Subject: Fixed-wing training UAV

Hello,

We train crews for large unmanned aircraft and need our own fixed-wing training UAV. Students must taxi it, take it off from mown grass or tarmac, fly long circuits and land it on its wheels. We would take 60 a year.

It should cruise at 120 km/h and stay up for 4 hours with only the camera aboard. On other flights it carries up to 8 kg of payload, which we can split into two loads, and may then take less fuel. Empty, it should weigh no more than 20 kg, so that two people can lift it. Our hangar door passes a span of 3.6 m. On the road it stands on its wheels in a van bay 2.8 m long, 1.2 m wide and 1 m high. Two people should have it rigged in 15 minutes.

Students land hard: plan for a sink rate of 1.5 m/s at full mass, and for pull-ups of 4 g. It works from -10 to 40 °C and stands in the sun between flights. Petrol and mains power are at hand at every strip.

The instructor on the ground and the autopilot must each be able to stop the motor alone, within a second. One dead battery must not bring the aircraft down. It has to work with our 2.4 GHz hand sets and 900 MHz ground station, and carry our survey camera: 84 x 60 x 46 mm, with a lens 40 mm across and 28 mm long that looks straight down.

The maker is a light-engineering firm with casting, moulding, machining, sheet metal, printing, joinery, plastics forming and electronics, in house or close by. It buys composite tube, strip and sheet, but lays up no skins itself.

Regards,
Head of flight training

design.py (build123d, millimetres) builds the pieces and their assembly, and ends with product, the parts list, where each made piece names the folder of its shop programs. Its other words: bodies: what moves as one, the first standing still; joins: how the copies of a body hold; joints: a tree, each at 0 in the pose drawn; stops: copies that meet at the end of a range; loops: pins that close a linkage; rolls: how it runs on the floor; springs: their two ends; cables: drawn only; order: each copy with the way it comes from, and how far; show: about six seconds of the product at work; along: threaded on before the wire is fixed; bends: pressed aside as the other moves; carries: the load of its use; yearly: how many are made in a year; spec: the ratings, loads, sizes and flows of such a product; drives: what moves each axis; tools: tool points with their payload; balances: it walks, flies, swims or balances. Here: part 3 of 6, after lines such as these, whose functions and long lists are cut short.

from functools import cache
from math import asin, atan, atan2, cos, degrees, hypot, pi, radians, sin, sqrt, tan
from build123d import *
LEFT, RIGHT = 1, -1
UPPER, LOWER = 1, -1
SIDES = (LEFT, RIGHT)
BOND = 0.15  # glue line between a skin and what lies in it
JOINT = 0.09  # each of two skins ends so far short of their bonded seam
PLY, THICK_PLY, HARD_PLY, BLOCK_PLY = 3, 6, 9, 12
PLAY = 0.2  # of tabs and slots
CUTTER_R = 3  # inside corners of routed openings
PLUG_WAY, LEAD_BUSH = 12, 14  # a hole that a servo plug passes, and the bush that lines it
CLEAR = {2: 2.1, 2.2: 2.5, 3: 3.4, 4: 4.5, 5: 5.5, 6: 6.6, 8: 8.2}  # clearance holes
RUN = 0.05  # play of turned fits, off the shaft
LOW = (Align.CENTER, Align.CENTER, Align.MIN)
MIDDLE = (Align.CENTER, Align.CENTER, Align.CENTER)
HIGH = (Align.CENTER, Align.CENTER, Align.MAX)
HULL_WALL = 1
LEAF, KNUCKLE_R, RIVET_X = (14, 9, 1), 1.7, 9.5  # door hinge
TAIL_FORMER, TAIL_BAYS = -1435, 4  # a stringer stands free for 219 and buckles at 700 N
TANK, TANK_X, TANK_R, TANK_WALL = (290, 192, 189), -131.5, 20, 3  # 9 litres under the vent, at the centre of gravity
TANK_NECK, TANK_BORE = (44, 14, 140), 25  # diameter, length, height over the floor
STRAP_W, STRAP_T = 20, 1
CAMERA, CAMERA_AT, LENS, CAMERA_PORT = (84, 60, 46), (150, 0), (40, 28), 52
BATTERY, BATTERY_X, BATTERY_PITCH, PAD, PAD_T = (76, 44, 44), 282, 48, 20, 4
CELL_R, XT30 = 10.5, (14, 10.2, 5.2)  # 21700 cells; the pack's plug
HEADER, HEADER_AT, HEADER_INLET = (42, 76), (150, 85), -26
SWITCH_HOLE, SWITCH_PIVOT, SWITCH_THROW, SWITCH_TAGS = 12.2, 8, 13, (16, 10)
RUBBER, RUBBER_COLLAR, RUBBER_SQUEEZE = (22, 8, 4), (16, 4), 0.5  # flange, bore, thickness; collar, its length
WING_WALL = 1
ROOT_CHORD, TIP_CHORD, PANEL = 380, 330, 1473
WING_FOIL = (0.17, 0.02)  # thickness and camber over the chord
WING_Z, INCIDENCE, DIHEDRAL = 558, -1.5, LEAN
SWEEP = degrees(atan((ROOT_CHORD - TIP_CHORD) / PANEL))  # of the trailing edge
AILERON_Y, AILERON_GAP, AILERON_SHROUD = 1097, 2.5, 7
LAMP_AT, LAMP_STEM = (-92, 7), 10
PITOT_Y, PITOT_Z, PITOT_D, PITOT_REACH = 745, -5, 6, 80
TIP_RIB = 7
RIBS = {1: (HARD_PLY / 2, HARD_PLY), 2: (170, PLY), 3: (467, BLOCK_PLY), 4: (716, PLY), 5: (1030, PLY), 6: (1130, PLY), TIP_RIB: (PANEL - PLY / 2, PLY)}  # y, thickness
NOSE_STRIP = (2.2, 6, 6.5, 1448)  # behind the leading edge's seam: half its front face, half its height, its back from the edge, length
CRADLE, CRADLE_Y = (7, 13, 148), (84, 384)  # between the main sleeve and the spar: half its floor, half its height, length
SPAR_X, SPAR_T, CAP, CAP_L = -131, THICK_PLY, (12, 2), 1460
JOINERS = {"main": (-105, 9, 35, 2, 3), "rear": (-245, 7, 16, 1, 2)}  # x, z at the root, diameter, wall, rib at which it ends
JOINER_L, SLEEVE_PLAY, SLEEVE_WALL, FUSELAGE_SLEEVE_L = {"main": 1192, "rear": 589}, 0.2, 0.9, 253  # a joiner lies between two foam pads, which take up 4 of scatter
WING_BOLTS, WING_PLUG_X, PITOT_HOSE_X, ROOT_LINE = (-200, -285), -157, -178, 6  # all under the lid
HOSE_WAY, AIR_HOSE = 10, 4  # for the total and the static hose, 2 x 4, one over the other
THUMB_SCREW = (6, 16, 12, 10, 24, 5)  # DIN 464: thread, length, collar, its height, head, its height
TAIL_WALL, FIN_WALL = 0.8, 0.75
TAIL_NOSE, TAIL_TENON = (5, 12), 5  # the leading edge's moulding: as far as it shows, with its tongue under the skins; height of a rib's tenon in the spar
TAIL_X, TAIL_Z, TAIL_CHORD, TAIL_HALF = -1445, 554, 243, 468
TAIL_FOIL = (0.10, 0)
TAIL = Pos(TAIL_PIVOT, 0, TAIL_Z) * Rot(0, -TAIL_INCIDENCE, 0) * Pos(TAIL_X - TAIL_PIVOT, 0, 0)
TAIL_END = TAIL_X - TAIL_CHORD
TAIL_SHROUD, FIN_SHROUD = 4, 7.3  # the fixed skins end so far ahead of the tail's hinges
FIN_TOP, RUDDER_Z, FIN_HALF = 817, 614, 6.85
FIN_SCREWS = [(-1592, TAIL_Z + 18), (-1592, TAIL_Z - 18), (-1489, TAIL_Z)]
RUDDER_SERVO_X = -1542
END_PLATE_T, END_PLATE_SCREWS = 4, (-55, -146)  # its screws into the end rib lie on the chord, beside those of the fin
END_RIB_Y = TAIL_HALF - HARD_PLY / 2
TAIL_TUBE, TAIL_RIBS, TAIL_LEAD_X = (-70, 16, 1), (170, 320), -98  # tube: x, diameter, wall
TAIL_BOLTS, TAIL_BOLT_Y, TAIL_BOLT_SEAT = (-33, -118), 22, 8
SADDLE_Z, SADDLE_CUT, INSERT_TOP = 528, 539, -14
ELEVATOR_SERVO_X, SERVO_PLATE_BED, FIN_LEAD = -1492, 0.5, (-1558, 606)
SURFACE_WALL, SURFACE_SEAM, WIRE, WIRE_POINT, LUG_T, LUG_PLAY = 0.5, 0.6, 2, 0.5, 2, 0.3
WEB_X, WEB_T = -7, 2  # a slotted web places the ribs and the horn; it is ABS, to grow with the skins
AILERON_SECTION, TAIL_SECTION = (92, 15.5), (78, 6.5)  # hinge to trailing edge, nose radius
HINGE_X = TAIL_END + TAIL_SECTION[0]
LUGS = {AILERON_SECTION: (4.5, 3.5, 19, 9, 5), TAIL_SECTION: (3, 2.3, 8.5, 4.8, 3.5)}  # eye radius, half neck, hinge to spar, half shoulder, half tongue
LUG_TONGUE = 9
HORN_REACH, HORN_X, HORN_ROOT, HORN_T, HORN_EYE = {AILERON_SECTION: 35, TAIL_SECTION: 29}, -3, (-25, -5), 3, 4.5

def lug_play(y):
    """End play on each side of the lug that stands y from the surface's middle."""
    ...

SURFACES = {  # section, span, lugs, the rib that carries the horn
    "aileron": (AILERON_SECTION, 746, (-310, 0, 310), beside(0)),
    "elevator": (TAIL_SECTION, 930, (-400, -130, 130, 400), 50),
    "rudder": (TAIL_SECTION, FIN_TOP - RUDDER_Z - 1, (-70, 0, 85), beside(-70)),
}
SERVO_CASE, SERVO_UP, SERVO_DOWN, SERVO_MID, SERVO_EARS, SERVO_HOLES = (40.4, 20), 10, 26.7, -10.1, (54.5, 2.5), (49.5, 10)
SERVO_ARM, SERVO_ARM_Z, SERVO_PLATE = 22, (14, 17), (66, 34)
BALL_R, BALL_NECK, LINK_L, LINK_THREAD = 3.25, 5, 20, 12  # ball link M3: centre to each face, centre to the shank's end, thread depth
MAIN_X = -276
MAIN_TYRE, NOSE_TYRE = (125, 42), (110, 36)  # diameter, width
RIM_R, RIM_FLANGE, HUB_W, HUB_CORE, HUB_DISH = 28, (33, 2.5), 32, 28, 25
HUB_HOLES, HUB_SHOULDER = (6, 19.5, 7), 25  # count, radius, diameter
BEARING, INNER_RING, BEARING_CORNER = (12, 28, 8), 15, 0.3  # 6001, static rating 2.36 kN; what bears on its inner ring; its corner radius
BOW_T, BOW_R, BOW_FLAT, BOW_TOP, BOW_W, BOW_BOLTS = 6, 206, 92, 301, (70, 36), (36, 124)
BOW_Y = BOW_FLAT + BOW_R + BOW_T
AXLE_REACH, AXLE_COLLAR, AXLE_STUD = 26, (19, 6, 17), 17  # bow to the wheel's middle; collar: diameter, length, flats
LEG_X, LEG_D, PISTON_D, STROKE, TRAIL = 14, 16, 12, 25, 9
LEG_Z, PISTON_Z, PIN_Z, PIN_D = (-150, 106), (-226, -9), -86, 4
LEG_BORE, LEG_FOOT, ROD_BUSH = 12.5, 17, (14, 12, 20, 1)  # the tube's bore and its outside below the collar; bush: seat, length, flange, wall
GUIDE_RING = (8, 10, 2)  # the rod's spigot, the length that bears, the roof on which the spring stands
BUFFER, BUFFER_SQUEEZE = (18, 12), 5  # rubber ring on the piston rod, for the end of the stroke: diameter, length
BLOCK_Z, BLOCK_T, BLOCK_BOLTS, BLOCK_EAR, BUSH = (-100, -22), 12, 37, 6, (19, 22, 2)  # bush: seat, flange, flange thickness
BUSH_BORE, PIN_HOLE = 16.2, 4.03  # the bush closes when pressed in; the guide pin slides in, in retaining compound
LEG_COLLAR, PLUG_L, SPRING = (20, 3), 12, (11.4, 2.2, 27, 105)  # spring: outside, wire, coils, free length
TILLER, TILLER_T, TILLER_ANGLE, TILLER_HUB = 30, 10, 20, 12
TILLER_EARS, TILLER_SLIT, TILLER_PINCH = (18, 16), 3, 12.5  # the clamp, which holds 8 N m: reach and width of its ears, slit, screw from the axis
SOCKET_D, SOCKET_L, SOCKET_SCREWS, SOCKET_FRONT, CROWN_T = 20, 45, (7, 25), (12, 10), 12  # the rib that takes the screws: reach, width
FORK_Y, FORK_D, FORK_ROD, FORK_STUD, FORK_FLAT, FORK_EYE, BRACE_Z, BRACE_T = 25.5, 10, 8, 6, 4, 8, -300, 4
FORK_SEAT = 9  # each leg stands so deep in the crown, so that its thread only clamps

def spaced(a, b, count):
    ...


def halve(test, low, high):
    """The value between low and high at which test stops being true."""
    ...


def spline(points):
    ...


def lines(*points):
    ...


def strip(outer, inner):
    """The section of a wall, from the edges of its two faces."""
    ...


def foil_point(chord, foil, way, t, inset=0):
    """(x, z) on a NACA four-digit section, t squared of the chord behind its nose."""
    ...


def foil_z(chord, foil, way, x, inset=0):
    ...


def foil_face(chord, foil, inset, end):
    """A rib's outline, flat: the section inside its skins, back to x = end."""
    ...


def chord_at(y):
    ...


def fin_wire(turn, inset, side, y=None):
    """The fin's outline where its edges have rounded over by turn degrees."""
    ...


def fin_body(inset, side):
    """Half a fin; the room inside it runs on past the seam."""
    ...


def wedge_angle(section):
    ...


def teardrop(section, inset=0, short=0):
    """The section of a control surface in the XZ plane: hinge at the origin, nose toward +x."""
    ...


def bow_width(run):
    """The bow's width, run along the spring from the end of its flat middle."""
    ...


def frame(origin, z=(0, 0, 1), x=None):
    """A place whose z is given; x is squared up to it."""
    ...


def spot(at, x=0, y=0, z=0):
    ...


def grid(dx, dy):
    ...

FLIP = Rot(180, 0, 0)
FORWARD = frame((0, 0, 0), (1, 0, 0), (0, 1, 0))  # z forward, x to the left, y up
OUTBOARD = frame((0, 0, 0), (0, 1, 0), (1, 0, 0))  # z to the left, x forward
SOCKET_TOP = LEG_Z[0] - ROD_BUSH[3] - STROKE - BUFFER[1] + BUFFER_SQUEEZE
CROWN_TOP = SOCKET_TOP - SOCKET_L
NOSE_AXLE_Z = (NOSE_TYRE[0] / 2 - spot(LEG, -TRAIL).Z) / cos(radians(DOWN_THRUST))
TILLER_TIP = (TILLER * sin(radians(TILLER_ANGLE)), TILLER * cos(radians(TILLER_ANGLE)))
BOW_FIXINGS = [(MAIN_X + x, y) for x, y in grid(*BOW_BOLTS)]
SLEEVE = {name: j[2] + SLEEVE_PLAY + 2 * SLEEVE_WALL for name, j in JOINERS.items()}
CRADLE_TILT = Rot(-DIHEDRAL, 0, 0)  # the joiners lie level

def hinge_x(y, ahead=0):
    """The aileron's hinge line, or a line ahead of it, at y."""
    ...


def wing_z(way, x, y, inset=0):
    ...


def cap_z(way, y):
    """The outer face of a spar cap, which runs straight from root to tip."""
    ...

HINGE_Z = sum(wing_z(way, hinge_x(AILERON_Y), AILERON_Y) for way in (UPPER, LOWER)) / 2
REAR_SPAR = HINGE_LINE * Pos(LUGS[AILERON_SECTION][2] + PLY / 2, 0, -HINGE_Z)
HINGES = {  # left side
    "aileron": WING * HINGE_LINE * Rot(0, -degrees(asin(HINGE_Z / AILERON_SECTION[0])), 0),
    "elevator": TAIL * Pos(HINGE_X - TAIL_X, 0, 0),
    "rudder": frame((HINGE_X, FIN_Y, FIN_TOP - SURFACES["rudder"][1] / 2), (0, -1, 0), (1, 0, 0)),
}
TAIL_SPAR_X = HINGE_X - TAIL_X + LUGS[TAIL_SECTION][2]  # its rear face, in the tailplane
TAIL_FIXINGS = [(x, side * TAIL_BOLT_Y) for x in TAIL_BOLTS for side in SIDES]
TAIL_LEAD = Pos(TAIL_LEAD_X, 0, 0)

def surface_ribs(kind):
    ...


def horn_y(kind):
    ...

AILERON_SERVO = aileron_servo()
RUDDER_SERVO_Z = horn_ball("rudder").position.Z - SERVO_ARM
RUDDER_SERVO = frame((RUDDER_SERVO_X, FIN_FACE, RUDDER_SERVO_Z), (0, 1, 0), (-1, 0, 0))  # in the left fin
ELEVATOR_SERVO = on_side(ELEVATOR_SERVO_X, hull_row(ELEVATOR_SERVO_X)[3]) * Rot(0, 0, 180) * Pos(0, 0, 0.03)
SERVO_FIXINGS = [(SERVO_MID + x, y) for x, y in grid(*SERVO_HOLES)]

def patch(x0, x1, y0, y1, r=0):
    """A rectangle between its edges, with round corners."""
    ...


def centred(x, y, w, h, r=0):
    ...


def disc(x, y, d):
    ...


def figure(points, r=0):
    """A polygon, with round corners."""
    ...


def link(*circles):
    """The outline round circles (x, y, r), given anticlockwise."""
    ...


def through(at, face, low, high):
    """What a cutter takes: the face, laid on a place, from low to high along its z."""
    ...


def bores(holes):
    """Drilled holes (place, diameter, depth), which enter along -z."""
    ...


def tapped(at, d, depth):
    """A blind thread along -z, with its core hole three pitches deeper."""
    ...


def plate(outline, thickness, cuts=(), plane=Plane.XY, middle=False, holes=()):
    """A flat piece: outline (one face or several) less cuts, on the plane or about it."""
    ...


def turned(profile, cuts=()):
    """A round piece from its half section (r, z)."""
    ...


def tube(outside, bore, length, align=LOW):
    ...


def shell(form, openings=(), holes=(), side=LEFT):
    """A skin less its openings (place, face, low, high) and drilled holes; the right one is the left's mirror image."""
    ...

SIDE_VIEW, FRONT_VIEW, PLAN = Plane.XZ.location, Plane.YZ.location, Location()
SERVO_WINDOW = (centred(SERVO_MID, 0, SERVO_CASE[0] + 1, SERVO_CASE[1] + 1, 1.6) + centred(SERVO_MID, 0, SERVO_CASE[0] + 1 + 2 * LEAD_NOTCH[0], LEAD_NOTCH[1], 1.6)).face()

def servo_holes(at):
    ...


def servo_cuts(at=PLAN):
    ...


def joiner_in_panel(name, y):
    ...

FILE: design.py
def make_rib(k):
    """The last is the tip plate."""
    y, thick = RIBS[k]
    chord, spar = chord_at(y + thick / 2), LUGS[AILERON_SECTION][2] + PLY / 2
    end = -chord + 16 if k <= 4 else hinge_x(y + thick / 2, spar + PLY / 2 + 0.05) if k < TIP_RIB else hinge_x(y, AILERON_SHROUD)
    cuts = [disc(p.X, p.Z, SLEEVE[name] + PLAY + thick * tan(radians(DIHEDRAL))) for name in JOINERS if k <= JOINERS[name][4] for p in [joiner_in_panel(name, y)]]
    if k == 1:
        cuts += [*[disc(x, ROOT_LINE, 8) for x in WING_BOLTS], disc(WING_PLUG_X, ROOT_LINE, 16.1), disc(PITOT_HOSE_X, ROOT_LINE, HOSE_WAY), link((-60, 5, 14), (-30, 3, 9))]
    elif k == TIP_RIB:
        cuts += [disc(hinge_x(y), HINGE_Z, 2 * AILERON_SECTION[1] + 2), disc(*LAMP_AT, LAMP_STEM + PLAY)]
    else:
        cuts += [patch(SPAR_X - (SPAR_T + PLAY) / 2, SPAR_X + (SPAR_T + PLAY) / 2, -60, ROOT_LINE), link((-210, ROOT_LINE, 12), (-164, ROOT_LINE + 1, 18)), link((-60, 5, 16), (-30, 3, 10))]
        cuts.append(patch(-NOSE_STRIP[2] - 0.05, 5, -NOSE_STRIP[1] - PLAY, NOSE_STRIP[1] + PLAY))
        cuts += [centred(SPAR_X, cap_z(way, y + thick / 2) + way * (10 - CAP[1] - 0.05), CAP[0] + PLAY, 20) for way in (UPPER, LOWER)]
        if k <= 4:
            cuts.append(centred(hinge_x(y, spar), ROOT_LINE - 30, PLY + PLAY + thick * tan(radians(SWEEP)), 60))
        if k >= 4:
            cuts.append(disc(-101, ROOT_LINE, 34))
    return plate(foil_face(chord, WING_FOIL, WING_WALL + BOND, end), thick, cuts, Plane.XZ, middle=True)


SPAR_Y = (HARD_PLY + 0.05, PANEL - PLY - 0.05)


def make_main_spar():
    """The web between the carbon caps."""
    outline = figure([(y, cap_z(way, y) - way * (CAP[1] + 0.05)) for way, ends in ((LOWER, SPAR_Y), (UPPER, SPAR_Y[::-1])) for y in ends])
    cuts = [centred(RIBS[k][0], ROOT_LINE + 30, RIBS[k][1] + PLAY, 60) for k in range(2, TIP_RIB)] + [disc(PITOT_Y, PITOT_Z, PITOT_D + 0.1)]
    cuts += [centred(y, ROOT_LINE + 1, 64, 22, 10) for y in (545, 640, 815, 900, 980, 1080, 1180, 1260, 1340, 1420)]
    return plate(outline, SPAR_T, cuts, Plane.YZ, middle=True)


def make_rear_spar():
    run = lambda y: (y - REAR_SPAR.position.Y) / cos(radians(SWEEP))
    spar = LUGS[AILERON_SECTION][2]
    ys = spaced(SPAR_Y[0] + 0.06, SPAR_Y[1] - 0.06, 5)
    height = lambda way, y: way * min(way * wing_z(way, hinge_x(y, ahead), y, WING_WALL + BOND) for ahead in (spar, spar + PLY))
    outline = figure([(run(y), height(LOWER, y)) for y in ys] + [(run(y), height(UPPER, y)) for y in ys[::-1]])
    cuts = [centred(run(RIBS[k][0]), ROOT_LINE + 30, RIBS[k][1] + PLAY + PLY * tan(radians(SWEEP)), 60) for k in (2, 3, 4)]
    cuts += [centred(y, HINGE_Z, LUG_T + 0.15, 2 * LUGS[AILERON_SECTION][4] + 0.15) for y in SURFACES["aileron"][2]]
    cuts += [centred(y, HINGE_Z, 90, 16, 7) for y in (-980, -850, -730, -550, -450, -220, -100, 100, 220)]
    return plate(outline, PLY, cuts, Plane.YZ, middle=True)


def nose_strip_outline():
    """(x, z), to fit the panel's nose at the tip."""
    front, half, back, _ = NOSE_STRIP
    inside = lambda way, t: foil_point(TIP_CHORD, WING_FOIL, way, t, WING_WALL + BOND / 2)
    x = lambda z: round(min(inside(way, halve(lambda t: way * inside(way, t)[1] < z, 0, 0.3))[0] for way in (UPPER, LOWER)), 1)
    upper = [(x(front), front), (x(half), half), (-back, half)]
    return upper + [(x, -z) for x, z in upper[::-1]]


NOSE_STRIP_HOLE = (Pos(0, 0, PITOT_Z) * FORWARD, PITOT_D + PLAY, NOSE_STRIP[2] + 2)


def make_nose_strip():
    """Both skins are bonded to it at the leading edge. Its middle lies at the pitot probe."""
    return plate(figure(nose_strip_outline()), NOSE_STRIP[3], plane=Plane.XZ, middle=True, holes=[NOSE_STRIP_HOLE])


def cradle_outline():
    """(x, z) about the main sleeve's axis: a trough that touches the sleeve along three lines."""
    floor, half, _ = CRADLE
    r, back = SLEEVE["main"] / 2 + 0.05, SPAR_X + SPAR_T / 2 + 0.05 - JOINERS["main"][0]
    flank = 2 * atan(floor / r)
    upper = [(back, half), (round(-r + (half - floor) * tan(flank), 2), half), (-r, floor)]
    return upper + [(x, -z) for x, z in upper[::-1]]


def cradle_place(y):
    """Midway between web and sleeve, which drift apart by a glue line."""
    p = joiner_in_panel("main", y)
    return Pos((p.X + JOINERS["main"][0]) / 2, y, p.Z) * CRADLE_TILT


def make_cradle():
    """Bonds the main sleeve to the spar's web, so that the joiner's load goes past the ribs."""
    return plate(figure(cradle_outline()), CRADLE[2], plane=Plane.XZ, middle=True)


def make_joiner_stop(name):
    """Across the sleeve's outer end, so that the joiner stays in the middle."""
    return plate(centred(0, 0, SLEEVE[name] + 8, 12, 2), PLY, plane=Plane.XZ, middle=True)


def make_joiner_pad(name):
    return plate(disc(0, 0, JOINERS[name][2] - 0.6), PAD_T)


def make_sleeve(name, length):
    return tube(SLEEVE[name], SLEEVE[name] - 2 * SLEEVE_WALL, length, MIDDLE)


def make_servo_plate():
    """Inside the tail cone, against bulkhead 10 and under the saddle, for the elevator servo's screws."""
    at = ELEVATOR_SERVO * Pos(0, 0, -HULL_WALL - SERVO_PLATE_BED)
    front = halve(lambda x: max(spot(at, x, 0, z).X for z in (0, -THICK_PLY)) > TAIL_FORMER - PLY / 2 - 0.08, -80, 0)
    top = halve(lambda y: max(spot(at, 0, y, z).Z for z in (0, -THICK_PLY)) < SADDLE_Z - 0.08, 0, 40)
    back, low = SERVO_MID + SERVO_PLATE[0] / 2, -SERVO_PLATE[1] / 2
    return plate(figure([(front, low), (back - 20, low), (back, low + 4), (back, top), (front, top)]), THICK_PLY, servo_cuts(), Plane.XY.offset(-THICK_PLY))


def make_servo_bridge():
    """On the lower skin from rib 5 to rib 6, for the aileron servo's screws."""
    at = AILERON_SERVO * Pos(0, 0, -WING_WALL - 0.4)
    corners = lambda y: [spot(at, SERVO_MID + x, y, z).Y for x in (-SERVO_PLATE[0] / 2, SERVO_PLATE[0] / 2) for z in (0, -THICK_PLY)]
    ends = halve(lambda y: min(corners(y)) < RIBS[5][0] + PLY / 2 + 0.02, -90, 0), halve(lambda y: max(corners(y)) < RIBS[6][0] - PLY / 2 - 0.02, 0, 90)
    windows = [centred(SERVO_MID, (end + way * SERVO_PLATE[1] / 2 - way * 6) / 2, SERVO_CASE[0], abs(end) - SERVO_PLATE[1] / 2 - 8, 6) for way, end in zip((-1, 1), ends)]
    return plate(patch(SERVO_MID - SERVO_PLATE[0] / 2, SERVO_MID + SERVO_PLATE[0] / 2, *ends), THICK_PLY, [*servo_cuts(), *windows], middle=True)


# ---------------------------------------------------------------- control surfaces

def surface_inside(section, x):
    """Half the height between a control surface's skins, behind its hinge."""
    a = wedge_angle(section)
    return (section[1] - SURFACE_WALL) / cos(a) + x * tan(a)


def half_teardrop(section, way, inset):
    """From the trailing edge to the seam at the nose."""
    flat, r = teardrop(section, inset, SURFACE_SEAM)[0], section[1] - inset
    edges = [flat, Edge.make_three_point_arc(flat @ 1, Vector(1, 0, 1).normalized() * r, (sqrt(r ** 2 - JOINT ** 2), 0, JOINT))]
    return edges if way == UPPER else [e.mirror(Plane.XY) for e in edges]


HORN_SLOT = (HORN_ROOT[0] - 1.2, HORN_ROOT[1] + 0.8)


def make_surface_skin(kind, way, side=LEFT):
    """Two are closed over the web and the ribs, and cemented to each other at nose and trailing edge; the horn stands through the lower one."""
    section, span, lugs, _ = SURFACES[kind]
    reach = 2 * section[1]
    back = -reach * tan(wedge_angle(section))
    fan = figure([(0, 0), (back, -reach), (reach, -reach), (reach, reach), (back, reach)])  # the lugs' slots go all round the nose
    with BuildPart() as skin:
        add(Solid.extrude(Face(strip(half_teardrop(section, way, 0), half_teardrop(section, way, SURFACE_WALL))).moved(Pos(0, -span / 2, 0)), (0, span, 0)))
        add([through(Pos(0, side * y, 0) * SIDE_VIEW, fan, -LUG_T / 2 - lug_play(y), LUG_T / 2 + lug_play(y)) for y in lugs], mode=Mode.SUBTRACT)
        if way == LOWER:
            add(through(PLAN, centred(sum(HORN_SLOT) / 2, side * horn_y(kind), HORN_SLOT[1] - HORN_SLOT[0], HORN_T + 2 * PLAY), -reach, 0), mode=Mode.SUBTRACT)
    return skin.part


def make_surface_web(kind):
    """Half-lapped with every rib and the horn."""
    section, span, _, horn_rib = SURFACES[kind]
    half, ribs = round(surface_inside(section, WEB_X - WEB_T / 2) - 0.08, 1), surface_ribs(kind)
    cuts = [patch(y - (PLY + PLAY) / 2, (horn_y(kind) + HORN_T / 2 if y == horn_rib else y + PLY / 2) + PLAY / 2, -2 * half, 0) for y in ribs]
    bays = [(a + 14, b - 14) for a, b in zip(ribs, ribs[1:]) if b - a > 150 and kind == "aileron"]
    cuts += [patch(a + 5, b - 5, 7 - half, half - 7, 6) for bay in bays for ends in [spaced(*bay, 7)] for a, b in zip(ends, ends[1:])]
    return plate(centred(0, 0, span, 2 * half), WEB_T, cuts, Plane.YZ, middle=True)


def surface_rib(section, thickness, blade=(), holes=()):
    edges = [e.rotate(Axis.X, -90) for e in teardrop(section, SURFACE_WALL + 0.08, 12)]
    cuts = [disc(0, 0, WIRE + 0.1), centred(WEB_X, section[1] - 0.02, WEB_T + PLAY, 2 * section[1]), *holes]
    return plate([Face(Wire([*edges, *lines(edges[-1] @ 1, edges[0] @ 0)])), *blade], thickness, cuts, Plane.XZ, middle=True)


def make_surface_rib(section):
    return surface_rib(section, PLY)


def make_horn(section):
    """A whole rib with a blade: the hinge wire runs through it, the web keys it, and it is bonded to both skins and to the face of the rib beside it."""
    (back, front), reach = HORN_ROOT, HORN_REACH[section]
    root = lambda x: (x, 1.5 - surface_inside(section, x), 1)
    return surface_rib(section, HORN_T, [link(root(back), (HORN_X, -reach, HORN_EYE), root(front - 1.2))], [disc(HORN_X, -reach, 3.1)])


def make_hinge_wire(kind):
    """Pointed, to find its holes."""
    r, half = WIRE / 2, SURFACES[kind][1] / 2
    return turned([(0, -half), (r - WIRE_POINT, -half), (r, WIRE_POINT - half), (r, half - WIRE_POINT), (r - WIRE_POINT, half), (0, half)])


def make_lug(section):
    """The fixed half of a hinge, bonded into the spar."""
    eye, neck, spar, shoulder, tongue = LUGS[section]
    outline = [disc(0, 0, 2 * eye), patch(0, spar, -neck, neck), patch(spar - 1.5, spar, -shoulder, shoulder), patch(spar, spar + LUG_TONGUE, -tongue, tongue)]
    return plate(outline, LUG_T, [disc(0, 0, WIRE + 0.1)], Plane.XZ, middle=True)


# ---------------------------------------------------------------- tail

TAIL_SKIN_END = HINGE_X - TAIL_X + TAIL_SHROUD


TAILPLANE_HOLES = [*[(UPPER, x, y, 9) for x, y in TAIL_FIXINGS], *[(LOWER, x, y, CLEAR[4] + 0.5) for x, y in TAIL_FIXINGS], (LOWER, TAIL_LEAD_X, 0, LEAD_BUSH)]

def tail_edge(way, x0, x1, inset=0):
    """A stretch of the tailplane's section, flat, from x0 aft to x1."""
    point = lambda t: foil_point(TAIL_CHORD, TAIL_FOIL, way, t, inset)
    ends = [halve(lambda t: foil_point(TAIL_CHORD, TAIL_FOIL, way, t, max(inset, TAIL_WALL))[0] > x, 0, 1) for x in (x0, x1)]
    return spline([point(t) for t in spaced(*ends, 15)])


def make_tailplane_skin(way):
    """Two are closed over the ribs, the spar and the leading edge's tongue."""
    section = Face(strip(*[[tail_edge(way, -TAIL_NOSE[0] - JOINT, TAIL_SKIN_END, inset)] for inset in (0, TAIL_WALL)]))
    holes = [(frame((x, y, foil_z(TAIL_CHORD, TAIL_FOIL, way, x)), (0, 0, way)), d, 3) for face, x, y, d in TAILPLANE_HOLES if face == way]
    return plate(section, 2 * TAIL_HALF, plane=Plane.XZ, middle=True, holes=holes)


def tail_nose_section():
    step = halve(lambda t: foil_point(TAIL_CHORD, TAIL_FOIL, UPPER, t, TAIL_WALL)[0] > -TAIL_NOSE[0], 0, 1)
    half = [foil_point(TAIL_CHORD, TAIL_FOIL, UPPER, t) for t in spaced(step, 0, 6)]
    nose = spline(half + [(x, -z) for x, z in half[-2::-1]])
    upper, lower = (tail_edge(way, -TAIL_NOSE[0], -TAIL_NOSE[1], TAIL_WALL + BOND / 2) for way in (UPPER, LOWER))
    return Face(Wire([nose, *lines(nose @ 1, lower @ 0), lower, *lines(lower @ 1, upper @ 1), upper, *lines(upper @ 0, nose @ 0)]))


def make_tail_nose():
    return plate(tail_nose_section(), 2 * TAIL_HALF, plane=Plane.XZ, middle=True)


TAIL_RIB_BOLTS = [(Pos(x, 0, TAIL_BOLT_SEAT), CLEAR[4], 22) for x in TAIL_BOLTS]


def make_tail_rib(centre=False, end=False):
    """The two centre ribs are thick and take the bolts; the two end ribs are thick and pass the fins' side loads to the skins."""
    cuts = [disc(TAIL_TUBE[0], 0, TAIL_TUBE[1] + 0.1), disc(TAIL_LEAD_X, 0, PLUG_WAY)]
    if centre:
        cuts += [centred(x, TAIL_BOLT_SEAT + 5, 10, 10) for x in TAIL_BOLTS]
    else:
        cuts.append(disc(*END_PLATE_THREADS[2], 7))
        cuts += [disc(x, 0, CLEAR[4]) for x in END_PLATE_SCREWS] if end else [centred(-128, 0, 30, 9, 4)]
    cuts.append(patch(-TAIL_NOSE[1] - 0.05, 5, -20, 20))
    outline = [foil_face(TAIL_CHORD, TAIL_FOIL, TAIL_WALL + BOND, TAIL_SPAR_X + PLY + 0.05), patch(TAIL_SPAR_X, TAIL_SPAR_X + 2 * PLY, -TAIL_TENON / 2, TAIL_TENON / 2)]
    return plate(outline, BLOCK_PLY if centre else HARD_PLY if end else PLY, cuts, Plane.XZ, middle=True, holes=TAIL_RIB_BOLTS if centre else ())


def make_tail_spar():
    height = 2 * foil_z(TAIL_CHORD, TAIL_FOIL, UPPER, TAIL_SPAR_X, TAIL_WALL + BOND)
    slots = [centred(y, 0, LUG_T + 0.15, 2 * LUGS[TAIL_SECTION][4] + 0.15) for y in SURFACES["elevator"][2]]
    ribs = [(TAIL_BOLT_Y, BLOCK_PLY), *[(y, PLY) for y in TAIL_RIBS], (END_RIB_Y, HARD_PLY)]
    slots += [centred(side * y, 0, thickness + PLAY, TAIL_TENON + PLAY) for y, thickness in ribs for side in SIDES]
    return plate(centred(0, 0, 2 * TAIL_HALF, height), PLY, slots, Plane.YZ)


END_PLATE_THREADS = [(p.X, p.Z) for p in (spot(TAIL.inverse(), x, 0, z) for x, z in FIN_SCREWS)]


def make_end_plate():
    """Closes the tailplane, and is tapped for the fin's three screws and for the two that hold it to the end rib."""
    ears = link(*[(x, z, 6) for x, z in END_PLATE_THREADS[1::-1]])
    cuts = [disc(TAIL_TUBE[0], 0, TAIL_TUBE[1] + 0.1), disc(TAIL_LEAD_X, 0, LEAD_BUSH), centred(-123, 0, 22, 10, 4), centred(-22, 0, 22, 8, 3.5), *[disc(x, z, 4) for x, z in END_PLATE_THREADS]]
    cuts += [disc(x, 0, 4) for x in END_PLATE_SCREWS]
    return plate([foil_face(TAIL_CHORD, TAIL_FOIL, 0, TAIL_SPAR_X), ears], END_PLATE_T, cuts, Plane.XZ, middle=True)


FIN_SERVO = Pos(RUDDER_SERVO_X, RUDDER_SERVO_Z) * Rot(0, 0, 180)  # in side view


def fin_openings():
    return {"rudder": (SIDE_VIEW, patch(TAIL_END - 20, HINGE_X + FIN_SHROUD, RUDDER_Z - 1, FIN_TOP + 20, CUTTER_R), -20, 20), "servo": (SIDE_VIEW, SERVO_WINDOW.moved(FIN_SERVO), -20, 20)}


def fin_holes(face):
    """For the left fin's outer (LEFT) or inner (RIGHT) skin."""
    at = lambda x, z: frame((x, face * FIN_HALF, z), (0, face, 0))
    holes = [(at(*p), CLEAR[4], 3) for p in FIN_SCREWS]
    return holes + (servo_holes(RUDDER_SERVO) if face == LEFT else [(at(*FIN_LEAD), PLUG_WAY, 3), (at(spot(TAIL * TAIL_LEAD).X, spot(TAIL * TAIL_LEAD).Z), LEAD_BUSH, 3)])


def make_fin_skin(face, side):
    return shell(fin_body(0, face).cut(fin_body(FIN_WALL, face)), fin_openings().values(), fin_holes(face), side)


def make_fin_frame():
    spar = HINGE_X + LUGS[TAIL_SECTION][2]
    outline = figure([(v.X, v.Z) for v in (e @ 0 for e in fin_wire(90, FIN_WALL, LEFT).order_edges())])
    lugs = [patch(spar - 1, spar + LUG_TONGUE, z - LUG_T / 2 - 0.05, z + LUG_T / 2 + 0.05) for y in SURFACES["rudder"][2] for z in [spot(HINGES["rudder"], y=y).Z]]
    windows = [[(-1584, 746), (-1524, 746), (-1542, 806), (-1584, 806)], [(-1584, 657), (-1497, 657), (-1521, 737), (-1584, 737)], [(-1580, 524), (-1502, 504), (-1502, 572), (-1470, 572), (-1483, 613), (-1580, 613)]]
    cuts = [patch(TAIL_END, spar, 400, 900), *lugs, *servo_cuts(FIN_SERVO), *[disc(*p, CLEAR[4]) for p in FIN_SCREWS], *[figure(w, 5) for w in windows]]
    return plate(outline, BLOCK_PLY, cuts, Plane.XZ, middle=True)


# ---------------------------------------------------------------- landing gear

BOW_KNEE = BOW_TOP - BOW_T - BOW_R  # height at which the legs are upright


def make_bow():
    mean = BOW_R + BOW_T / 2
    with BuildPart() as bow:
        for a in spaced(0, pi / 2, 13):
            with BuildSketch(Plane((MAIN_X, BOW_FLAT + mean * sin(a), BOW_KNEE + mean * cos(a)), x_dir=(1, 0, 0), z_dir=(0, cos(a), -sin(a)))):
                Rectangle(bow_width(mean * a), BOW_T)
        loft()
        with BuildSketch(Plane.XZ.offset(-BOW_Y)):
            add([patch(MAIN_X - BOW_W[1] / 2, MAIN_X + BOW_W[1] / 2, MAIN_TYRE[0] / 2, BOW_KNEE), disc(MAIN_X, MAIN_TYRE[0] / 2, BOW_W[1])])
            add(disc(MAIN_X, MAIN_TYRE[0] / 2, CLEAR[8]), mode=Mode.SUBTRACT)
        extrude(amount=BOW_T, dir=(0, -1, 0))
        mirror(about=Plane.XZ)
        with Locations((MAIN_X, 0, BOW_TOP)):
            Box(BOW_W[0], 2 * BOW_FLAT, BOW_T, align=HIGH)
        add(bores([(Pos(x, y, BOW_TOP), CLEAR[6], 8) for x, y in BOW_FIXINGS]), mode=Mode.SUBTRACT)
    return bow.part


def hub_profile():
    """Half the section, from the middle of the bore round to the middle of the rim."""
    seat, face, core = BEARING[1] / 2, HUB_W / 2, HUB_CORE / 2
    flange, lip = RIM_FLANGE
    return [(HUB_SHOULDER / 2, core - BEARING[2]), (seat, core - BEARING[2]), (seat, core - 0.3), (seat + 0.3, core), (HUB_DISH - 2, core), (HUB_DISH, face), (flange - 0.5, face), (flange, face - 0.5), (flange, face - lip), (RIM_R, face - lip)]


HUB_WINDOWS = [Rot(0, 0, 360 / HUB_HOLES[0] * k) * Pos(HUB_HOLES[1], 0, HUB_CORE / 2) for k in range(HUB_HOLES[0])]


def make_hub():
    half = hub_profile()
    return turned(half + [(r, -z) for r, z in half[::-1]], bores([(at, HUB_HOLES[2], HUB_CORE) for at in HUB_WINDOWS]))


JOURNAL = BEARING[0] / 2 - 0.005
AXLE_END, AXLE_THREAD = AXLE_REACH + HUB_CORE / 2 - 0.2, 11


def main_axle_profile():
    collar, length, _ = AXLE_COLLAR
    seat = AXLE_REACH - HUB_CORE / 2
    return [(0, -AXLE_STUD), (3.2, -AXLE_STUD), (4, -AXLE_STUD + 0.8), (4, 0), (collar / 2, 0), (collar / 2, length), (INNER_RING / 2, length), (INNER_RING / 2, seat), (JOURNAL, seat), (JOURNAL, AXLE_END - 0.4), (JOURNAL - 0.4, AXLE_END), (0, AXLE_END)]


def make_main_axle():
    flats = [through(PLAN, patch(way * AXLE_COLLAR[2] / 2, way * 12, -12, 12), 0, AXLE_COLLAR[1]) for way in (-1, 1)]
    with BuildPart() as axle:
        add(turned(main_axle_profile(), [tapped(Pos(0, 0, AXLE_END), 5, AXLE_THREAD), *flats]))
        shoulder = axle.edges().filter_by(GeomType.CIRCLE).filter_by(lambda e: abs(e.radius - JOURNAL) < 1e-3).sort_by(Axis.Z)[0]
        fillet(shoulder, BEARING_CORNER)
    return axle.part


FORK_GAP = FORK_Y - FORK_FLAT  # from the middle to each leg's inner flat


def nose_axle_profile():
    end = FORK_GAP - 0.1
    return [(0, -end), (JOURNAL - 0.4, -end), (JOURNAL, 0.4 - end), (JOURNAL, end - 0.4), (JOURNAL - 0.4, end), (0, end)]


def make_nose_axle():
    return turned(nose_axle_profile(), [tapped(at * Pos(0, 0, FORK_GAP - 0.1), 5, AXLE_THREAD) for at in (PLAN, FLIP)])


SPACERS = {"bearing": HUB_CORE - 2 * BEARING[2], "fork": FORK_GAP - HUB_CORE / 2}


def make_spacer(name):
    return tube(INNER_RING, BEARING[0] + 0.1, SPACERS[name], MIDDLE)


COLLAR_TOP = BLOCK_Z[0] - BLOCK_T / 2 - BUSH[2]
PLUG_SCREW_Z = LEG_Z[1] - PLUG_L / 2
PIN_SLOT = (PIN_Z, PIN_Z + STROKE, PIN_D + RUN)
LEG_HOLES = [(Pos(LEG_D / 2, 0, PLUG_SCREW_Z) * FORWARD, 4.2, 4)]


def leg_tube_profile():
    """From the mouth up the outside, and down the bore to the bush's seat."""
    r, foot, (low, high), (collar, thick) = (LEG_D - RUN) / 2, LEG_FOOT / 2, LEG_Z, LEG_COLLAR
    seat, length = ROD_BUSH[0] / 2, ROD_BUSH[1]
    outside = [(seat + 0.5, low), (foot - 0.3, low), (foot, low + 0.3), (foot, COLLAR_TOP - thick), (collar / 2, COLLAR_TOP - thick), (collar / 2, COLLAR_TOP), (r, COLLAR_TOP), (r, high - 0.5), (r - 0.5, high)]
    return outside + [(LEG_BORE / 2, high), (LEG_BORE / 2, low + length), (seat, low + length), (seat, low + 0.5)]


def make_leg_tube():
    low, high, width = PIN_SLOT
    slot = through(SIDE_VIEW, link((0, low, width / 2), (0, high, width / 2)), -10, 10)
    return turned(leg_tube_profile(), [slot, *bores(LEG_HOLES)])


SOCKET_Z = [SOCKET_TOP - z for z in SOCKET_SCREWS]


def piston_profile():
    r, (low, high), (spigot, length, _) = PISTON_D / 2 - 0.012, PISTON_Z, GUIDE_RING  # f7 in the bush
    neck, shoulder = spigot / 2, high - length
    return [(0, low), (r - 0.5, low), (r, low + 0.5), (r, shoulder - 0.5), (r - 0.5, shoulder), (neck, shoulder), (neck, high - 0.5), (neck - 0.5, high), (0, high)]


def make_piston():
    """Only the socket's lower screw goes into it, deep in the socket, where little bending is left."""
    return turned(piston_profile(), bores([(Pos(0, PISTON_D / 2, PIN_Z) * OUTBOARD, PIN_HOLE, 14), (Pos(PISTON_D / 2, 0, SOCKET_Z[1]) * FORWARD, 4, 14)]))


def guide_ring_profile():
    (spigot, length, roof), top = GUIDE_RING, PISTON_Z[1]
    r, bore, low = LEG_BORE / 2 - RUN, (spigot + RUN) / 2, top - length + 0.2
    return [(bore, low), (r - 0.4, low), (r, low + 0.4), (r, top + roof), (0, top + roof), (0, top), (bore, top)]


def make_guide_ring():
    """A cap on the piston rod, which the spring holds down."""
    return turned(guide_ring_profile())


def plug_profile():
    r = (LEG_BORE - RUN) / 2
    return [(0, LEG_Z[1] - PLUG_L), (r - 0.4, LEG_Z[1] - PLUG_L), (r, LEG_Z[1] - PLUG_L + 0.4), (r, LEG_Z[1]), (0, LEG_Z[1])]


def make_spring_plug():
    """The spring's upper seat."""
    return turned(plug_profile(), bores([(Pos(LEG_BORE / 2, 0, PLUG_SCREW_Z) * FORWARD, 4, 14)]))


SPRING_SEAT = PISTON_Z[1] + GUIDE_RING[2]
SPRING_L = LEG_Z[1] - PLUG_L - SPRING_SEAT
TILLER_SCREW = Pos(TILLER_PINCH, -TILLER_EARS[1] / 2, TILLER_T / 2) * OUTBOARD * FLIP
TILLER_HOLES = [(TILLER_SCREW, 4, TILLER_EARS[1] + 1), (TILLER_SCREW, CLEAR[4], TILLER_EARS[1] / 2)]


def make_leg_spring():
    return tube(SPRING[0], SPRING[0] - 2 * SPRING[1], SPRING_L)


def make_buffer():
    return plate(disc(0, 0, BUFFER[0]), BUFFER[1], [disc(0, 0, PISTON_D - 0.4)])


def tiller_blank():
    outline = [disc(0, 0, 2 * TILLER_HUB), patch(0, TILLER_EARS[0], -TILLER_EARS[1] / 2, TILLER_EARS[1] / 2, 2), link((0, 0, 8.5), (*TILLER_TIP, 4.5))]
    return plate(outline, TILLER_T, [disc(0, 0, LEG_D), disc(*TILLER_TIP, 3)])


def make_tiller():
    """The steering arm; a screw across the slit clamps its hub on the tube."""
    with BuildPart() as tiller:
        add(tiller_blank())
        add([through(PLAN, patch(0, TILLER_EARS[0] + 1, -TILLER_SLIT / 2, TILLER_SLIT / 2), 0, TILLER_T), *bores(TILLER_HOLES)], mode=Mode.SUBTRACT)
    return tiller.part


BLOCK_HOLES = [(Pos(BLOCK_EAR - LEG_X, side * BLOCK_BOLTS / 2, 0) * FORWARD, CLEAR[4], BLOCK_EAR + 1) for side in SIDES]


def make_leg_block():
    boss, half = BUSH[0] / 2 + 3, BLOCK_BOLTS / 2 + 5.5
    outline = [disc(0, 0, 2 * boss), patch(-LEG_X, 0, -boss, boss), patch(-LEG_X, BLOCK_EAR - LEG_X, -half, half)]
    return plate(outline, BLOCK_T, [disc(0, 0, BUSH[0])], middle=True, holes=BLOCK_HOLES)


def bush_profile():
    seat, flange, thick = BUSH
    r = (seat + 0.08) / 2
    return [(BUSH_BORE / 2, -BLOCK_T), (r - 0.4, -BLOCK_T), (r, 0.8 - BLOCK_T), (r, 0), (flange / 2, 0), (flange / 2, thick), (BUSH_BORE / 2, thick)]


def make_bush():
    return turned(bush_profile())


CROWN_OUTLINE = link((0, 0, SOCKET_FRONT[0] + 1), (-TRAIL, FORK_Y, 7.5), (-TRAIL, -FORK_Y, 7.5))
SOCKET_FLAT = SOCKET_FRONT[0]
SOCKET_OUTLINE = link((0, 0, SOCKET_D / 2), *[(SOCKET_FLAT - 1, side * (SOCKET_FRONT[1] / 2 - 1), 1) for side in (RIGHT, LEFT)])
SOCKET_HOLES = [(Pos(SOCKET_FLAT, 0, z - CROWN_TOP) * FORWARD, d, SOCKET_FLAT - 4) for z, d in zip(SOCKET_Z, (4, 4.2))]  # the upper one is tapped


def make_crown():
    with BuildPart() as crown:
        with BuildSketch():
            add(SOCKET_OUTLINE)
        extrude(amount=SOCKET_L)
        with BuildSketch():
            add(CROWN_OUTLINE)
        extrude(amount=CROWN_T, dir=(0, 0, -1))
        Hole(PISTON_D / 2)
        with Locations(*[Pos(-TRAIL, side * FORK_Y, -CROWN_T) * FLIP for side in SIDES]):
            CounterBoreHole((FORK_STUD + 0.1) / 2, FORK_ROD / 2, FORK_SEAT, CROWN_T + 1)
        add(bores(SOCKET_HOLES), mode=Mode.SUBTRACT)
    return crown.part


def fork_leg_profile():
    brace, seat, tip = (z - NOSE_AXLE_Z for z in (BRACE_Z, CROWN_TOP - CROWN_T + FORK_SEAT, CROWN_TOP + 9))
    r, rod, stud = FORK_D / 2, (FORK_ROD - RUN) / 2, FORK_STUD / 2
    return [(0, -FORK_EYE), (r - 0.5, -FORK_EYE), (r, 0.5 - FORK_EYE), (r, brace), (rod, brace), (rod, seat), (stud, seat), (stud, tip - 0.7), (stud - 0.7, tip), (0, tip)]


def make_fork_leg():
    flats = [through(PLAN, patch(-8, 8, side * FORK_FLAT, side * 8), -FORK_EYE, FORK_EYE) for side in SIDES]
    return turned(fork_leg_profile(), [*flats, *bores([(Pos(0, FORK_FLAT, 0) * OUTBOARD, 5.2, 10)])])


def make_fork_brace():
    return plate(link((0, -FORK_Y, 7.5), (0, FORK_Y, 7.5)), BRACE_T, [disc(0, side * FORK_Y, FORK_ROD + 0.1) for side in SIDES])


# ---------------------------------------------------------------- bought parts

SCREWS = {  # liquid thread lock would crack the skins, so screws near them come with a dry patch
    "Cover screw, nylon patch": ("ISO7380", 3, 6), "Bracket screw, nylon patch": ("ISO7380", 3, 8), "Cowl screw, nylon patch": ("ISO7380", 3, 8), "Button screw": ("ISO7380", 3, 12),
    "Ball screw, thread lock": ("ISO4762", 3, 14), "Horn screw": ("ISO4762", 3, 18), "Leg screw, thread lock": ("ISO4762", 4, 16),
    "Block screw": ("ISO4762", 4, 22), "Fin screw, nylon patch": ("ISO7380", 4, 18), "Tailplane screw, nylon patch": ("ISO7380", 4, 30),
    "Spinner screw, thread lock": ("ISO4762", 4, 70), "Main axle screw, thread lock": ("ISO7380", 5, 10), "Nose axle screw, thread lock": ("ISO7380", 5, 16),
    "Mount screw, thread lock": ("ISO4762", 5, 12), "Engine screw, thread lock": ("ISO4762", 5, 30), "Silencer screw, thread lock": ("ISO4762", 5, 25),
    "Propeller screw, thread lock": ("ISO4762", 5, 45), "Bow screw, thread lock": ("ISO7380", 6, 20), "Gate screw, nylon patch": ("ISO7380", 4, 16),
    "Tiller screw, thread lock": ("ISO4762", 4, 16), "Socket screw, thread lock": ("ISO4762", 4, 8), "Plug screw, thread lock": ("ISO4762", 4, 12), "Servo screw": ("TAPPING", 2.2, 9.5),
    "End plate screw, nylon patch": ("ISO7380", 4, 14),
}
CAP_HEADS = {3: (5.5, 2.5), 4: (7, 3), 5: (8.5, 4), 6: (10, 5)}  # ISO 4762: head, key
BUTTON_HEADS = {3: (5.7, 1.65, 2), 4: (7.6, 2.2, 2.5), 5: (9.5, 2.75, 3), 6: (10.5, 3.3, 4)}  # ISO 7380: head, height, key
PAN_HEADS = {2.2: (4.2, 1.8)}
FRICTION_WASHER, AXLE_WASHER, COWL_WASHER, END_RIB_WASHER = (7, 3.1, 1), (15, 5.3, 1.2), (9, 3.2, 0.8), (12, 4.3, 1.6)
BEARING_RINGS = (17.1, 17.5)  # where the inner ring ends and the shields begin
WASHERS = {4: (9, 4.3, 0.8), 6: (12, 6.4, 1.6)}  # ISO 7089: outside, bore, thickness
LOCK_NUTS = {3: (5.5, 2.4, 4), 4: (7, 3.2, 5), 6: (10, 5.2, 7), 8: (13, 6.8, 9.2)}  # ISO 10511: flats, hexagon, height
TEE_NUTS = {4: (15, 1, 5.6, 5.5), 6: (19, 1.3, 7.7, 7.7)}  # flange, its thickness, barrel, its length


def hexagon(flats):
    return figure([(flats / sqrt(3) * cos(k * pi / 3), flats / sqrt(3) * sin(k * pi / 3)) for k in range(6)])


def shank(d, length):
    return [(0, -length), (0.38 * d, -length), (d / 2, 0.12 * d - length), (d / 2, 0)]


def make_cap_screw(d, length):
    head, key = CAP_HEADS[d]
    return turned([*shank(d, length), (head / 2, 0), (head / 2, 0.9 * d), (head / 2 - 0.08 * d, d), (0, d)], [through(PLAN, hexagon(key), 0.45 * d, d)])


def make_button_screw(d, length):
    head, high, key = BUTTON_HEADS[d]
    dome = [(head / 2, 0), (head / 2, 0.15 * high), (0.45 * head, 0.42 * high), (0.35 * head, 0.76 * high), (0.23 * head, high), (0, high)]
    return turned([*shank(d, length), *dome], [through(PLAN, hexagon(key), 0.35 * high, high)])


def make_tapping_screw(d, length):
    head, high = PAN_HEADS[d]
    recess = [through(Rot(0, 0, turn), centred(0, 0, d, 0.2 * d), 0.4 * high, high) for turn in (0, 90)]
    return turned([(0, -length), (0.1 * d, -length), (d / 2, 0.8 * d - length), (d / 2, 0), (head / 2, 0), (head / 2, 0.58 * high), (0.33 * head, high), (0, high)], recess)


def make_screw(name):
    kind, d, length = SCREWS[name]
    return {"ISO4762": make_cap_screw, "ISO7380": make_button_screw, "TAPPING": make_tapping_screw}[kind](d, length)


def make_nut(d, flats, hexagon_h, height=0):
    with BuildPart() as nut:
        add(through(PLAN, hexagon(flats), 0, hexagon_h))
        if height:
            Cylinder(0.45 * flats, height, align=LOW)
        Hole(d / 2)
    return nut.part


def make_rivet(grip):
    return turned([(0, -grip - 1.2), (1.1, -grip - 0.85), (1.75, -grip), (1, -grip), (1, 0), (1.75, 0), (1.1, 0.85), (0, 1.2)])


def make_tee_nut(d):
    """Set in epoxy; the four prongs, cut out of the flange and sunk in the wood, are left off."""
    flange, thick, barrel, length = TEE_NUTS[d]
    with BuildPart() as nut:
        Cylinder(flange / 2, thick, align=LOW)
        Cylinder(barrel / 2, length, align=HIGH)
        with PolarLocations(0, 4):
            add(through(PLAN, figure([(0.29 * flange, 0), (0.58 * flange, 0), (flange / 2, 0.32 * flange)]), 0, thick), mode=Mode.SUBTRACT)
        Hole(d / 2)
    return nut.part


def make_wing_bolt():
    """Turned by hand through the lid at each rigging; the knurl is left off."""
    d, length, collar, neck, head, high = THUMB_SCREW
    return turned([*shank(d, length), (collar / 2, 0), (collar / 2, neck), (head / 2 - 0.5, neck), (head / 2, neck + 0.5), (head / 2, neck + high - 0.5), (head / 2 - 0.5, neck + high), (0, neck + high)])


def make_mount_rubber():
    """The flange lies on the firewall and the collar stands in its hole, round the stand-off's spigot."""
    (flange, bore, thick), (collar, length) = RUBBER, RUBBER_COLLAR
    return turned([(bore / 2, -length), (collar / 2 - 0.5, -length), (collar / 2, 0.5 - length), (collar / 2, 0), (flange / 2, 0), (flange / 2, thick), (bore / 2, thick)])


def make_inner_ring():
    bore, corner, width, r = BEARING[0] / 2, BEARING_CORNER, BEARING[2], BEARING_RINGS[0] / 2
    return turned([(bore, corner), (bore + corner, 0), (r, 0), (r, width), (bore + corner, width), (bore, width - corner)])


def make_rod_bush():
    """Its flange seats on the tube's mouth."""
    (seat, length, flange, wall), bore = ROD_BUSH, PISTON_D / 2 + 0.01
    return turned([(bore, wall - length), (seat / 2 - 0.2, wall - length), (seat / 2, wall + 0.6 - length), (seat / 2, 0), (flange / 2, 0), (flange / 2, wall), (bore + 0.6, wall), (bore, wall - 0.6)])


def make_joiner(name):
    d, wall = JOINERS[name][2:4]
    return tube(d, d - 2 * wall, JOINER_L[name], MIDDLE)


def make_servo_case():
    with BuildPart() as case:
        add(through(PLAN, centred(SERVO_MID, 0, *SERVO_CASE, 1), -SERVO_DOWN, SERVO_UP))
        for z in (5, -17.5):  # seams between lid, middle and floor
            with BuildSketch(Plane.XY.offset(z)):
                add(centred(SERVO_MID, 0, SERVO_CASE[0] + 1, SERVO_CASE[1] + 1))
                add(centred(SERVO_MID, 0, SERVO_CASE[0] - 0.6, SERVO_CASE[1] - 0.6), mode=Mode.SUBTRACT)
            extrude(amount=0.3, mode=Mode.SUBTRACT)
        with BuildSketch():
            add(centred(SERVO_MID, 0, SERVO_EARS[0], SERVO_CASE[1], 1.6))
            add([disc(x, y, CLEAR[2.2]) for x, y in SERVO_FIXINGS], mode=Mode.SUBTRACT)  # eyelets
        extrude(amount=SERVO_EARS[1])
        add(through(PLAN, link((-8, 0, 5), (0, 0, 6.5)), SERVO_UP, SERVO_UP + 1.6))
        add(through(PLAN, disc(0, 0, 6), SERVO_UP - 4, SERVO_UP + 2), mode=Mode.SUBTRACT)
    return case.part


def make_servo_output():
    """The splined shaft with its aluminium arm and the arm's screw."""
    low, high = SERVO_ARM_Z
    with BuildPart() as output:
        add(through(PLAN, disc(0, 0, 5.9), SERVO_UP - 3.9, high))
        add(through(PLAN, disc(0, 0, 10), SERVO_UP + 1.7, low))
        add(through(PLAN, link((0, 0, 5), (SERVO_ARM, 0, 3.5)), low, high))
        add(through(PLAN, disc(0, 0, 5.4), high, high + 1.4))
        with Locations((SERVO_ARM, 0)):
            Hole(1.5)
    return output.part


def make_link_ball():
    with BuildPart() as ball:
        Sphere(BALL_R)
        add(turned([(0, -BALL_NECK), (2.75, -BALL_NECK), (2.75, 1 - BALL_NECK), (2, 2 - BALL_NECK), (2, BALL_NECK - 2), (2.75, BALL_NECK - 1), (2.75, BALL_NECK), (0, BALL_NECK)]))
        Hole(1.5)
    return ball.part


def make_link_eye():
    with BuildPart() as eye:
        Cylinder(5, 3.6)
        add(turned([(0, 3), (1.7, 3), (1.8, 5), (2.75, 8), (2.75, LINK_L), (1.5, LINK_L), (1.5, LINK_L - LINK_THREAD), (0, LINK_L - LINK_THREAD)]).moved(FORWARD))
        Sphere(BALL_R + 0.03, mode=Mode.SUBTRACT)
    return eye.part


def make_hinge_leaf(way):
    """A half of the door's hinge: the fixed one (+x) has two knuckles and the pin, the door's has one between them."""
    length, width, t = LEAF
    with BuildPart() as leaf:
        add(through(PLAN, patch(way * (KNUCKLE_R + 0.1), way * length, -width / 2, width / 2, 0.6), -KNUCKLE_R, t - KNUCKLE_R))
        for y0, y1 in ((-width / 2 + 0.6, -1.55), (1.55, width / 2 - 0.6)) if way > 0 else ((-1.5, 1.5),):
            add(through(OUTBOARD, disc(0, 0, 2 * KNUCKLE_R - 0.1), y0, y1))
            add(through(PLAN, patch(0, way * 3, y0, y1), -KNUCKLE_R, t - KNUCKLE_R))
        add(through(OUTBOARD, disc(0, 0, 1.5 if way > 0 else 1.55), -3, 3), mode=Mode.ADD if way > 0 else Mode.SUBTRACT)
        with Locations((way * RIVET_X, 0)):
            Hole(CLEAR[2] / 2)
    return leaf.part


def make_switch_body():
    with BuildPart() as body:
        Box(28, 19, 18, align=HIGH)
        Cylinder(6, 12, align=LOW)
        with Locations((0, 0, SWITCH_PIVOT)):
            Sphere(3.55, mode=Mode.SUBTRACT)
            Cylinder((12 - SWITCH_PIVOT) * tan(radians(SWITCH_THROW)) + 2 / cos(radians(SWITCH_THROW)) + 0.02, 6, align=LOW, mode=Mode.SUBTRACT)
        with Locations(*[(x, y, -18) for x, y in grid(*SWITCH_TAGS)]):
            Box(0.8, 6, 7, align=HIGH)
    return body.part


def make_switch_lever():
    with BuildPart() as lever:
        Sphere(3.5)
        add(turned([(0, 0), (2, 0), (2, 6), (2.4, 13), (1.7, 14.6), (0, 15)]))
    return lever.part


def make_case(length, width, height, r=3):
    """Radios and other electronics in their cases."""
    with BuildPart() as case:
        add(through(PLAN, centred(0, 0, length, width, r), 0, height))
        chamfer(case.edges().group_by(Axis.Z)[-1], 1)
    return case.part


def make_battery():
    with BuildPart() as pack:
        add(plate(patch(-BATTERY[1] / 2 + 0.02, BATTERY[1] / 2 - 0.02, 0, BATTERY[2], CELL_R), BATTERY[0], plane=Plane.YZ, middle=True))
        with Locations((-(BATTERY[0] + XT30[0]) / 2, 0, BATTERY[2] / 2)):
            Box(*XT30)
    return pack.part


def make_camera():
    with BuildPart() as camera:
        add(make_case(*CAMERA))
        Cylinder(LENS[0] / 2, LENS[1], align=HIGH)
        with Locations((0, 0, -LENS[1])):
            Cylinder(LENS[0] / 2 - 4, 2, align=LOW, mode=Mode.SUBTRACT)
    return camera.part


def make_strap(width, height, r, under=PLY):
    """A hook-and-loop strap round a load of that section and the board under it."""
    def loop(grow):
        with BuildSketch() as outline:
            add(patch(-width / 2 - grow, width / 2 + grow, -under - grow, height + grow))
            fillet(outline.vertices().group_by(Axis.Y)[-1], r + grow)
        return outline.face()

    return plate(loop(STRAP_T), STRAP_W, [loop(0.01)], Plane.YZ, middle=True)


def make_header_tank():
    """Filtered fuel comes in at its rear and the engine draws from its middle; its air is drawn off at the capped nipple on top."""
    r, half = HEADER[0] / 2, HEADER[1] / 2
    nipple = lambda way: [(2, way * (half + 10)), (2, way * half), (r - 5, way * half), (r, way * (half - 5))]
    room = turned([(0, 1.2 - half), (r - 5.5, 1.2 - half), (r - 1.2, 5.5 - half), (r - 1.2, half - 5.5), (r - 5.5, half - 1.2), (2, half - 1.2), (2, 0), (0, 0)])
    top = Pos(0, 0, HEADER_INLET) * OUTBOARD
    with BuildPart() as header:
        add(turned([(1.2, -half - 10), *nipple(-1), *nipple(1)[::-1], (1.2, half + 10)]))
        add(through(top, disc(0, 0, 4), r - 1, r + 10))
        add(through(top, disc(0, 0, 7), r + 3, r + 12))  # cap
        add([room, through(top, disc(0, 0, 2.4), r - 3, r + 10)], mode=Mode.SUBTRACT)
    return header.part


BUNG_TUBES = {name: Rot(0, 0, 120 * k) * Pos(0, 6.5, 0) for k, name in enumerate(("vent", "feed", "fill"))}
BUNG_TUBE, VENT_BEND, VENT_RISE = (4, 3, 16), 45, 32  # outside, bore, reach each way; the vent's mouth lies 6 to 9 under the tank's roof


def vent_path():
    with BuildLine(Plane.YZ) as path:
        y, reach = BUNG_TUBES["vent"].position.Y, BUNG_TUBE[2]
        FilletPolyline((y, reach), (y, -reach - 2), (y + VENT_RISE, -reach - 2 - VENT_RISE / tan(radians(VENT_BEND))), radius=10)
    return path.wire()


def make_bung():
    """Its middle screw draws two plates together, and the rubber bulges behind the tank's wall. The vent's tube is bent up to the roof."""
    r = TANK_BORE / 2
    with BuildPart() as bung:
        add(turned([(0, -10), (r - 1, -10), (r + 1, -7), (r + 1, -TANK_WALL - 1), (r + 0.2, -TANK_WALL), (r + 0.2, 0), (16, 0), (16, 3), (2.2, 3), (2.2, 5), (0, 5)]))
        for d, mode in zip(BUNG_TUBE, (Mode.ADD, Mode.SUBTRACT)):
            add([through(BUNG_TUBES[name], disc(0, 0, d), -BUNG_TUBE[2], BUNG_TUBE[2]) for name in ("feed", "fill")], mode=mode)
            add(Solid.sweep(disc(0, 0, d).moved(BUNG_TUBES["vent"] * Pos(0, 0, BUNG_TUBE[2])), vent_path()), mode=mode)
    return bung.part


def make_pick_up():
    """The weight at the end of the feed hose, with its felt filter."""
    return turned([(1.5, -12), (5, -12), (6, -10), (6, 6), (2, 9), (2, 16), (1.5, 16)])


def make_fitting(d, flange, spout=0):
    """A threaded fuel fitting with a seal under its flange and a hose nipple inside."""
    mouth = [(2.5, 2), (2.5, spout), (1.5, spout)] if spout else [(1.5, 2)]
    return turned([(1.5, -18), (2, -18), (2, -8), (d / 2, -8), (d / 2, 0), (flange / 2, 0), (flange / 2 - 1, 2), *mouth])


def make_dome(d, height):
    r = d / 2
    return turned([(0, 0), (r, 0), *[(r * cos(a) ** 0.6, height * (0.25 + 0.75 * sin(a))) for a in spaced(0, 1.4, 7)], (0, height)])
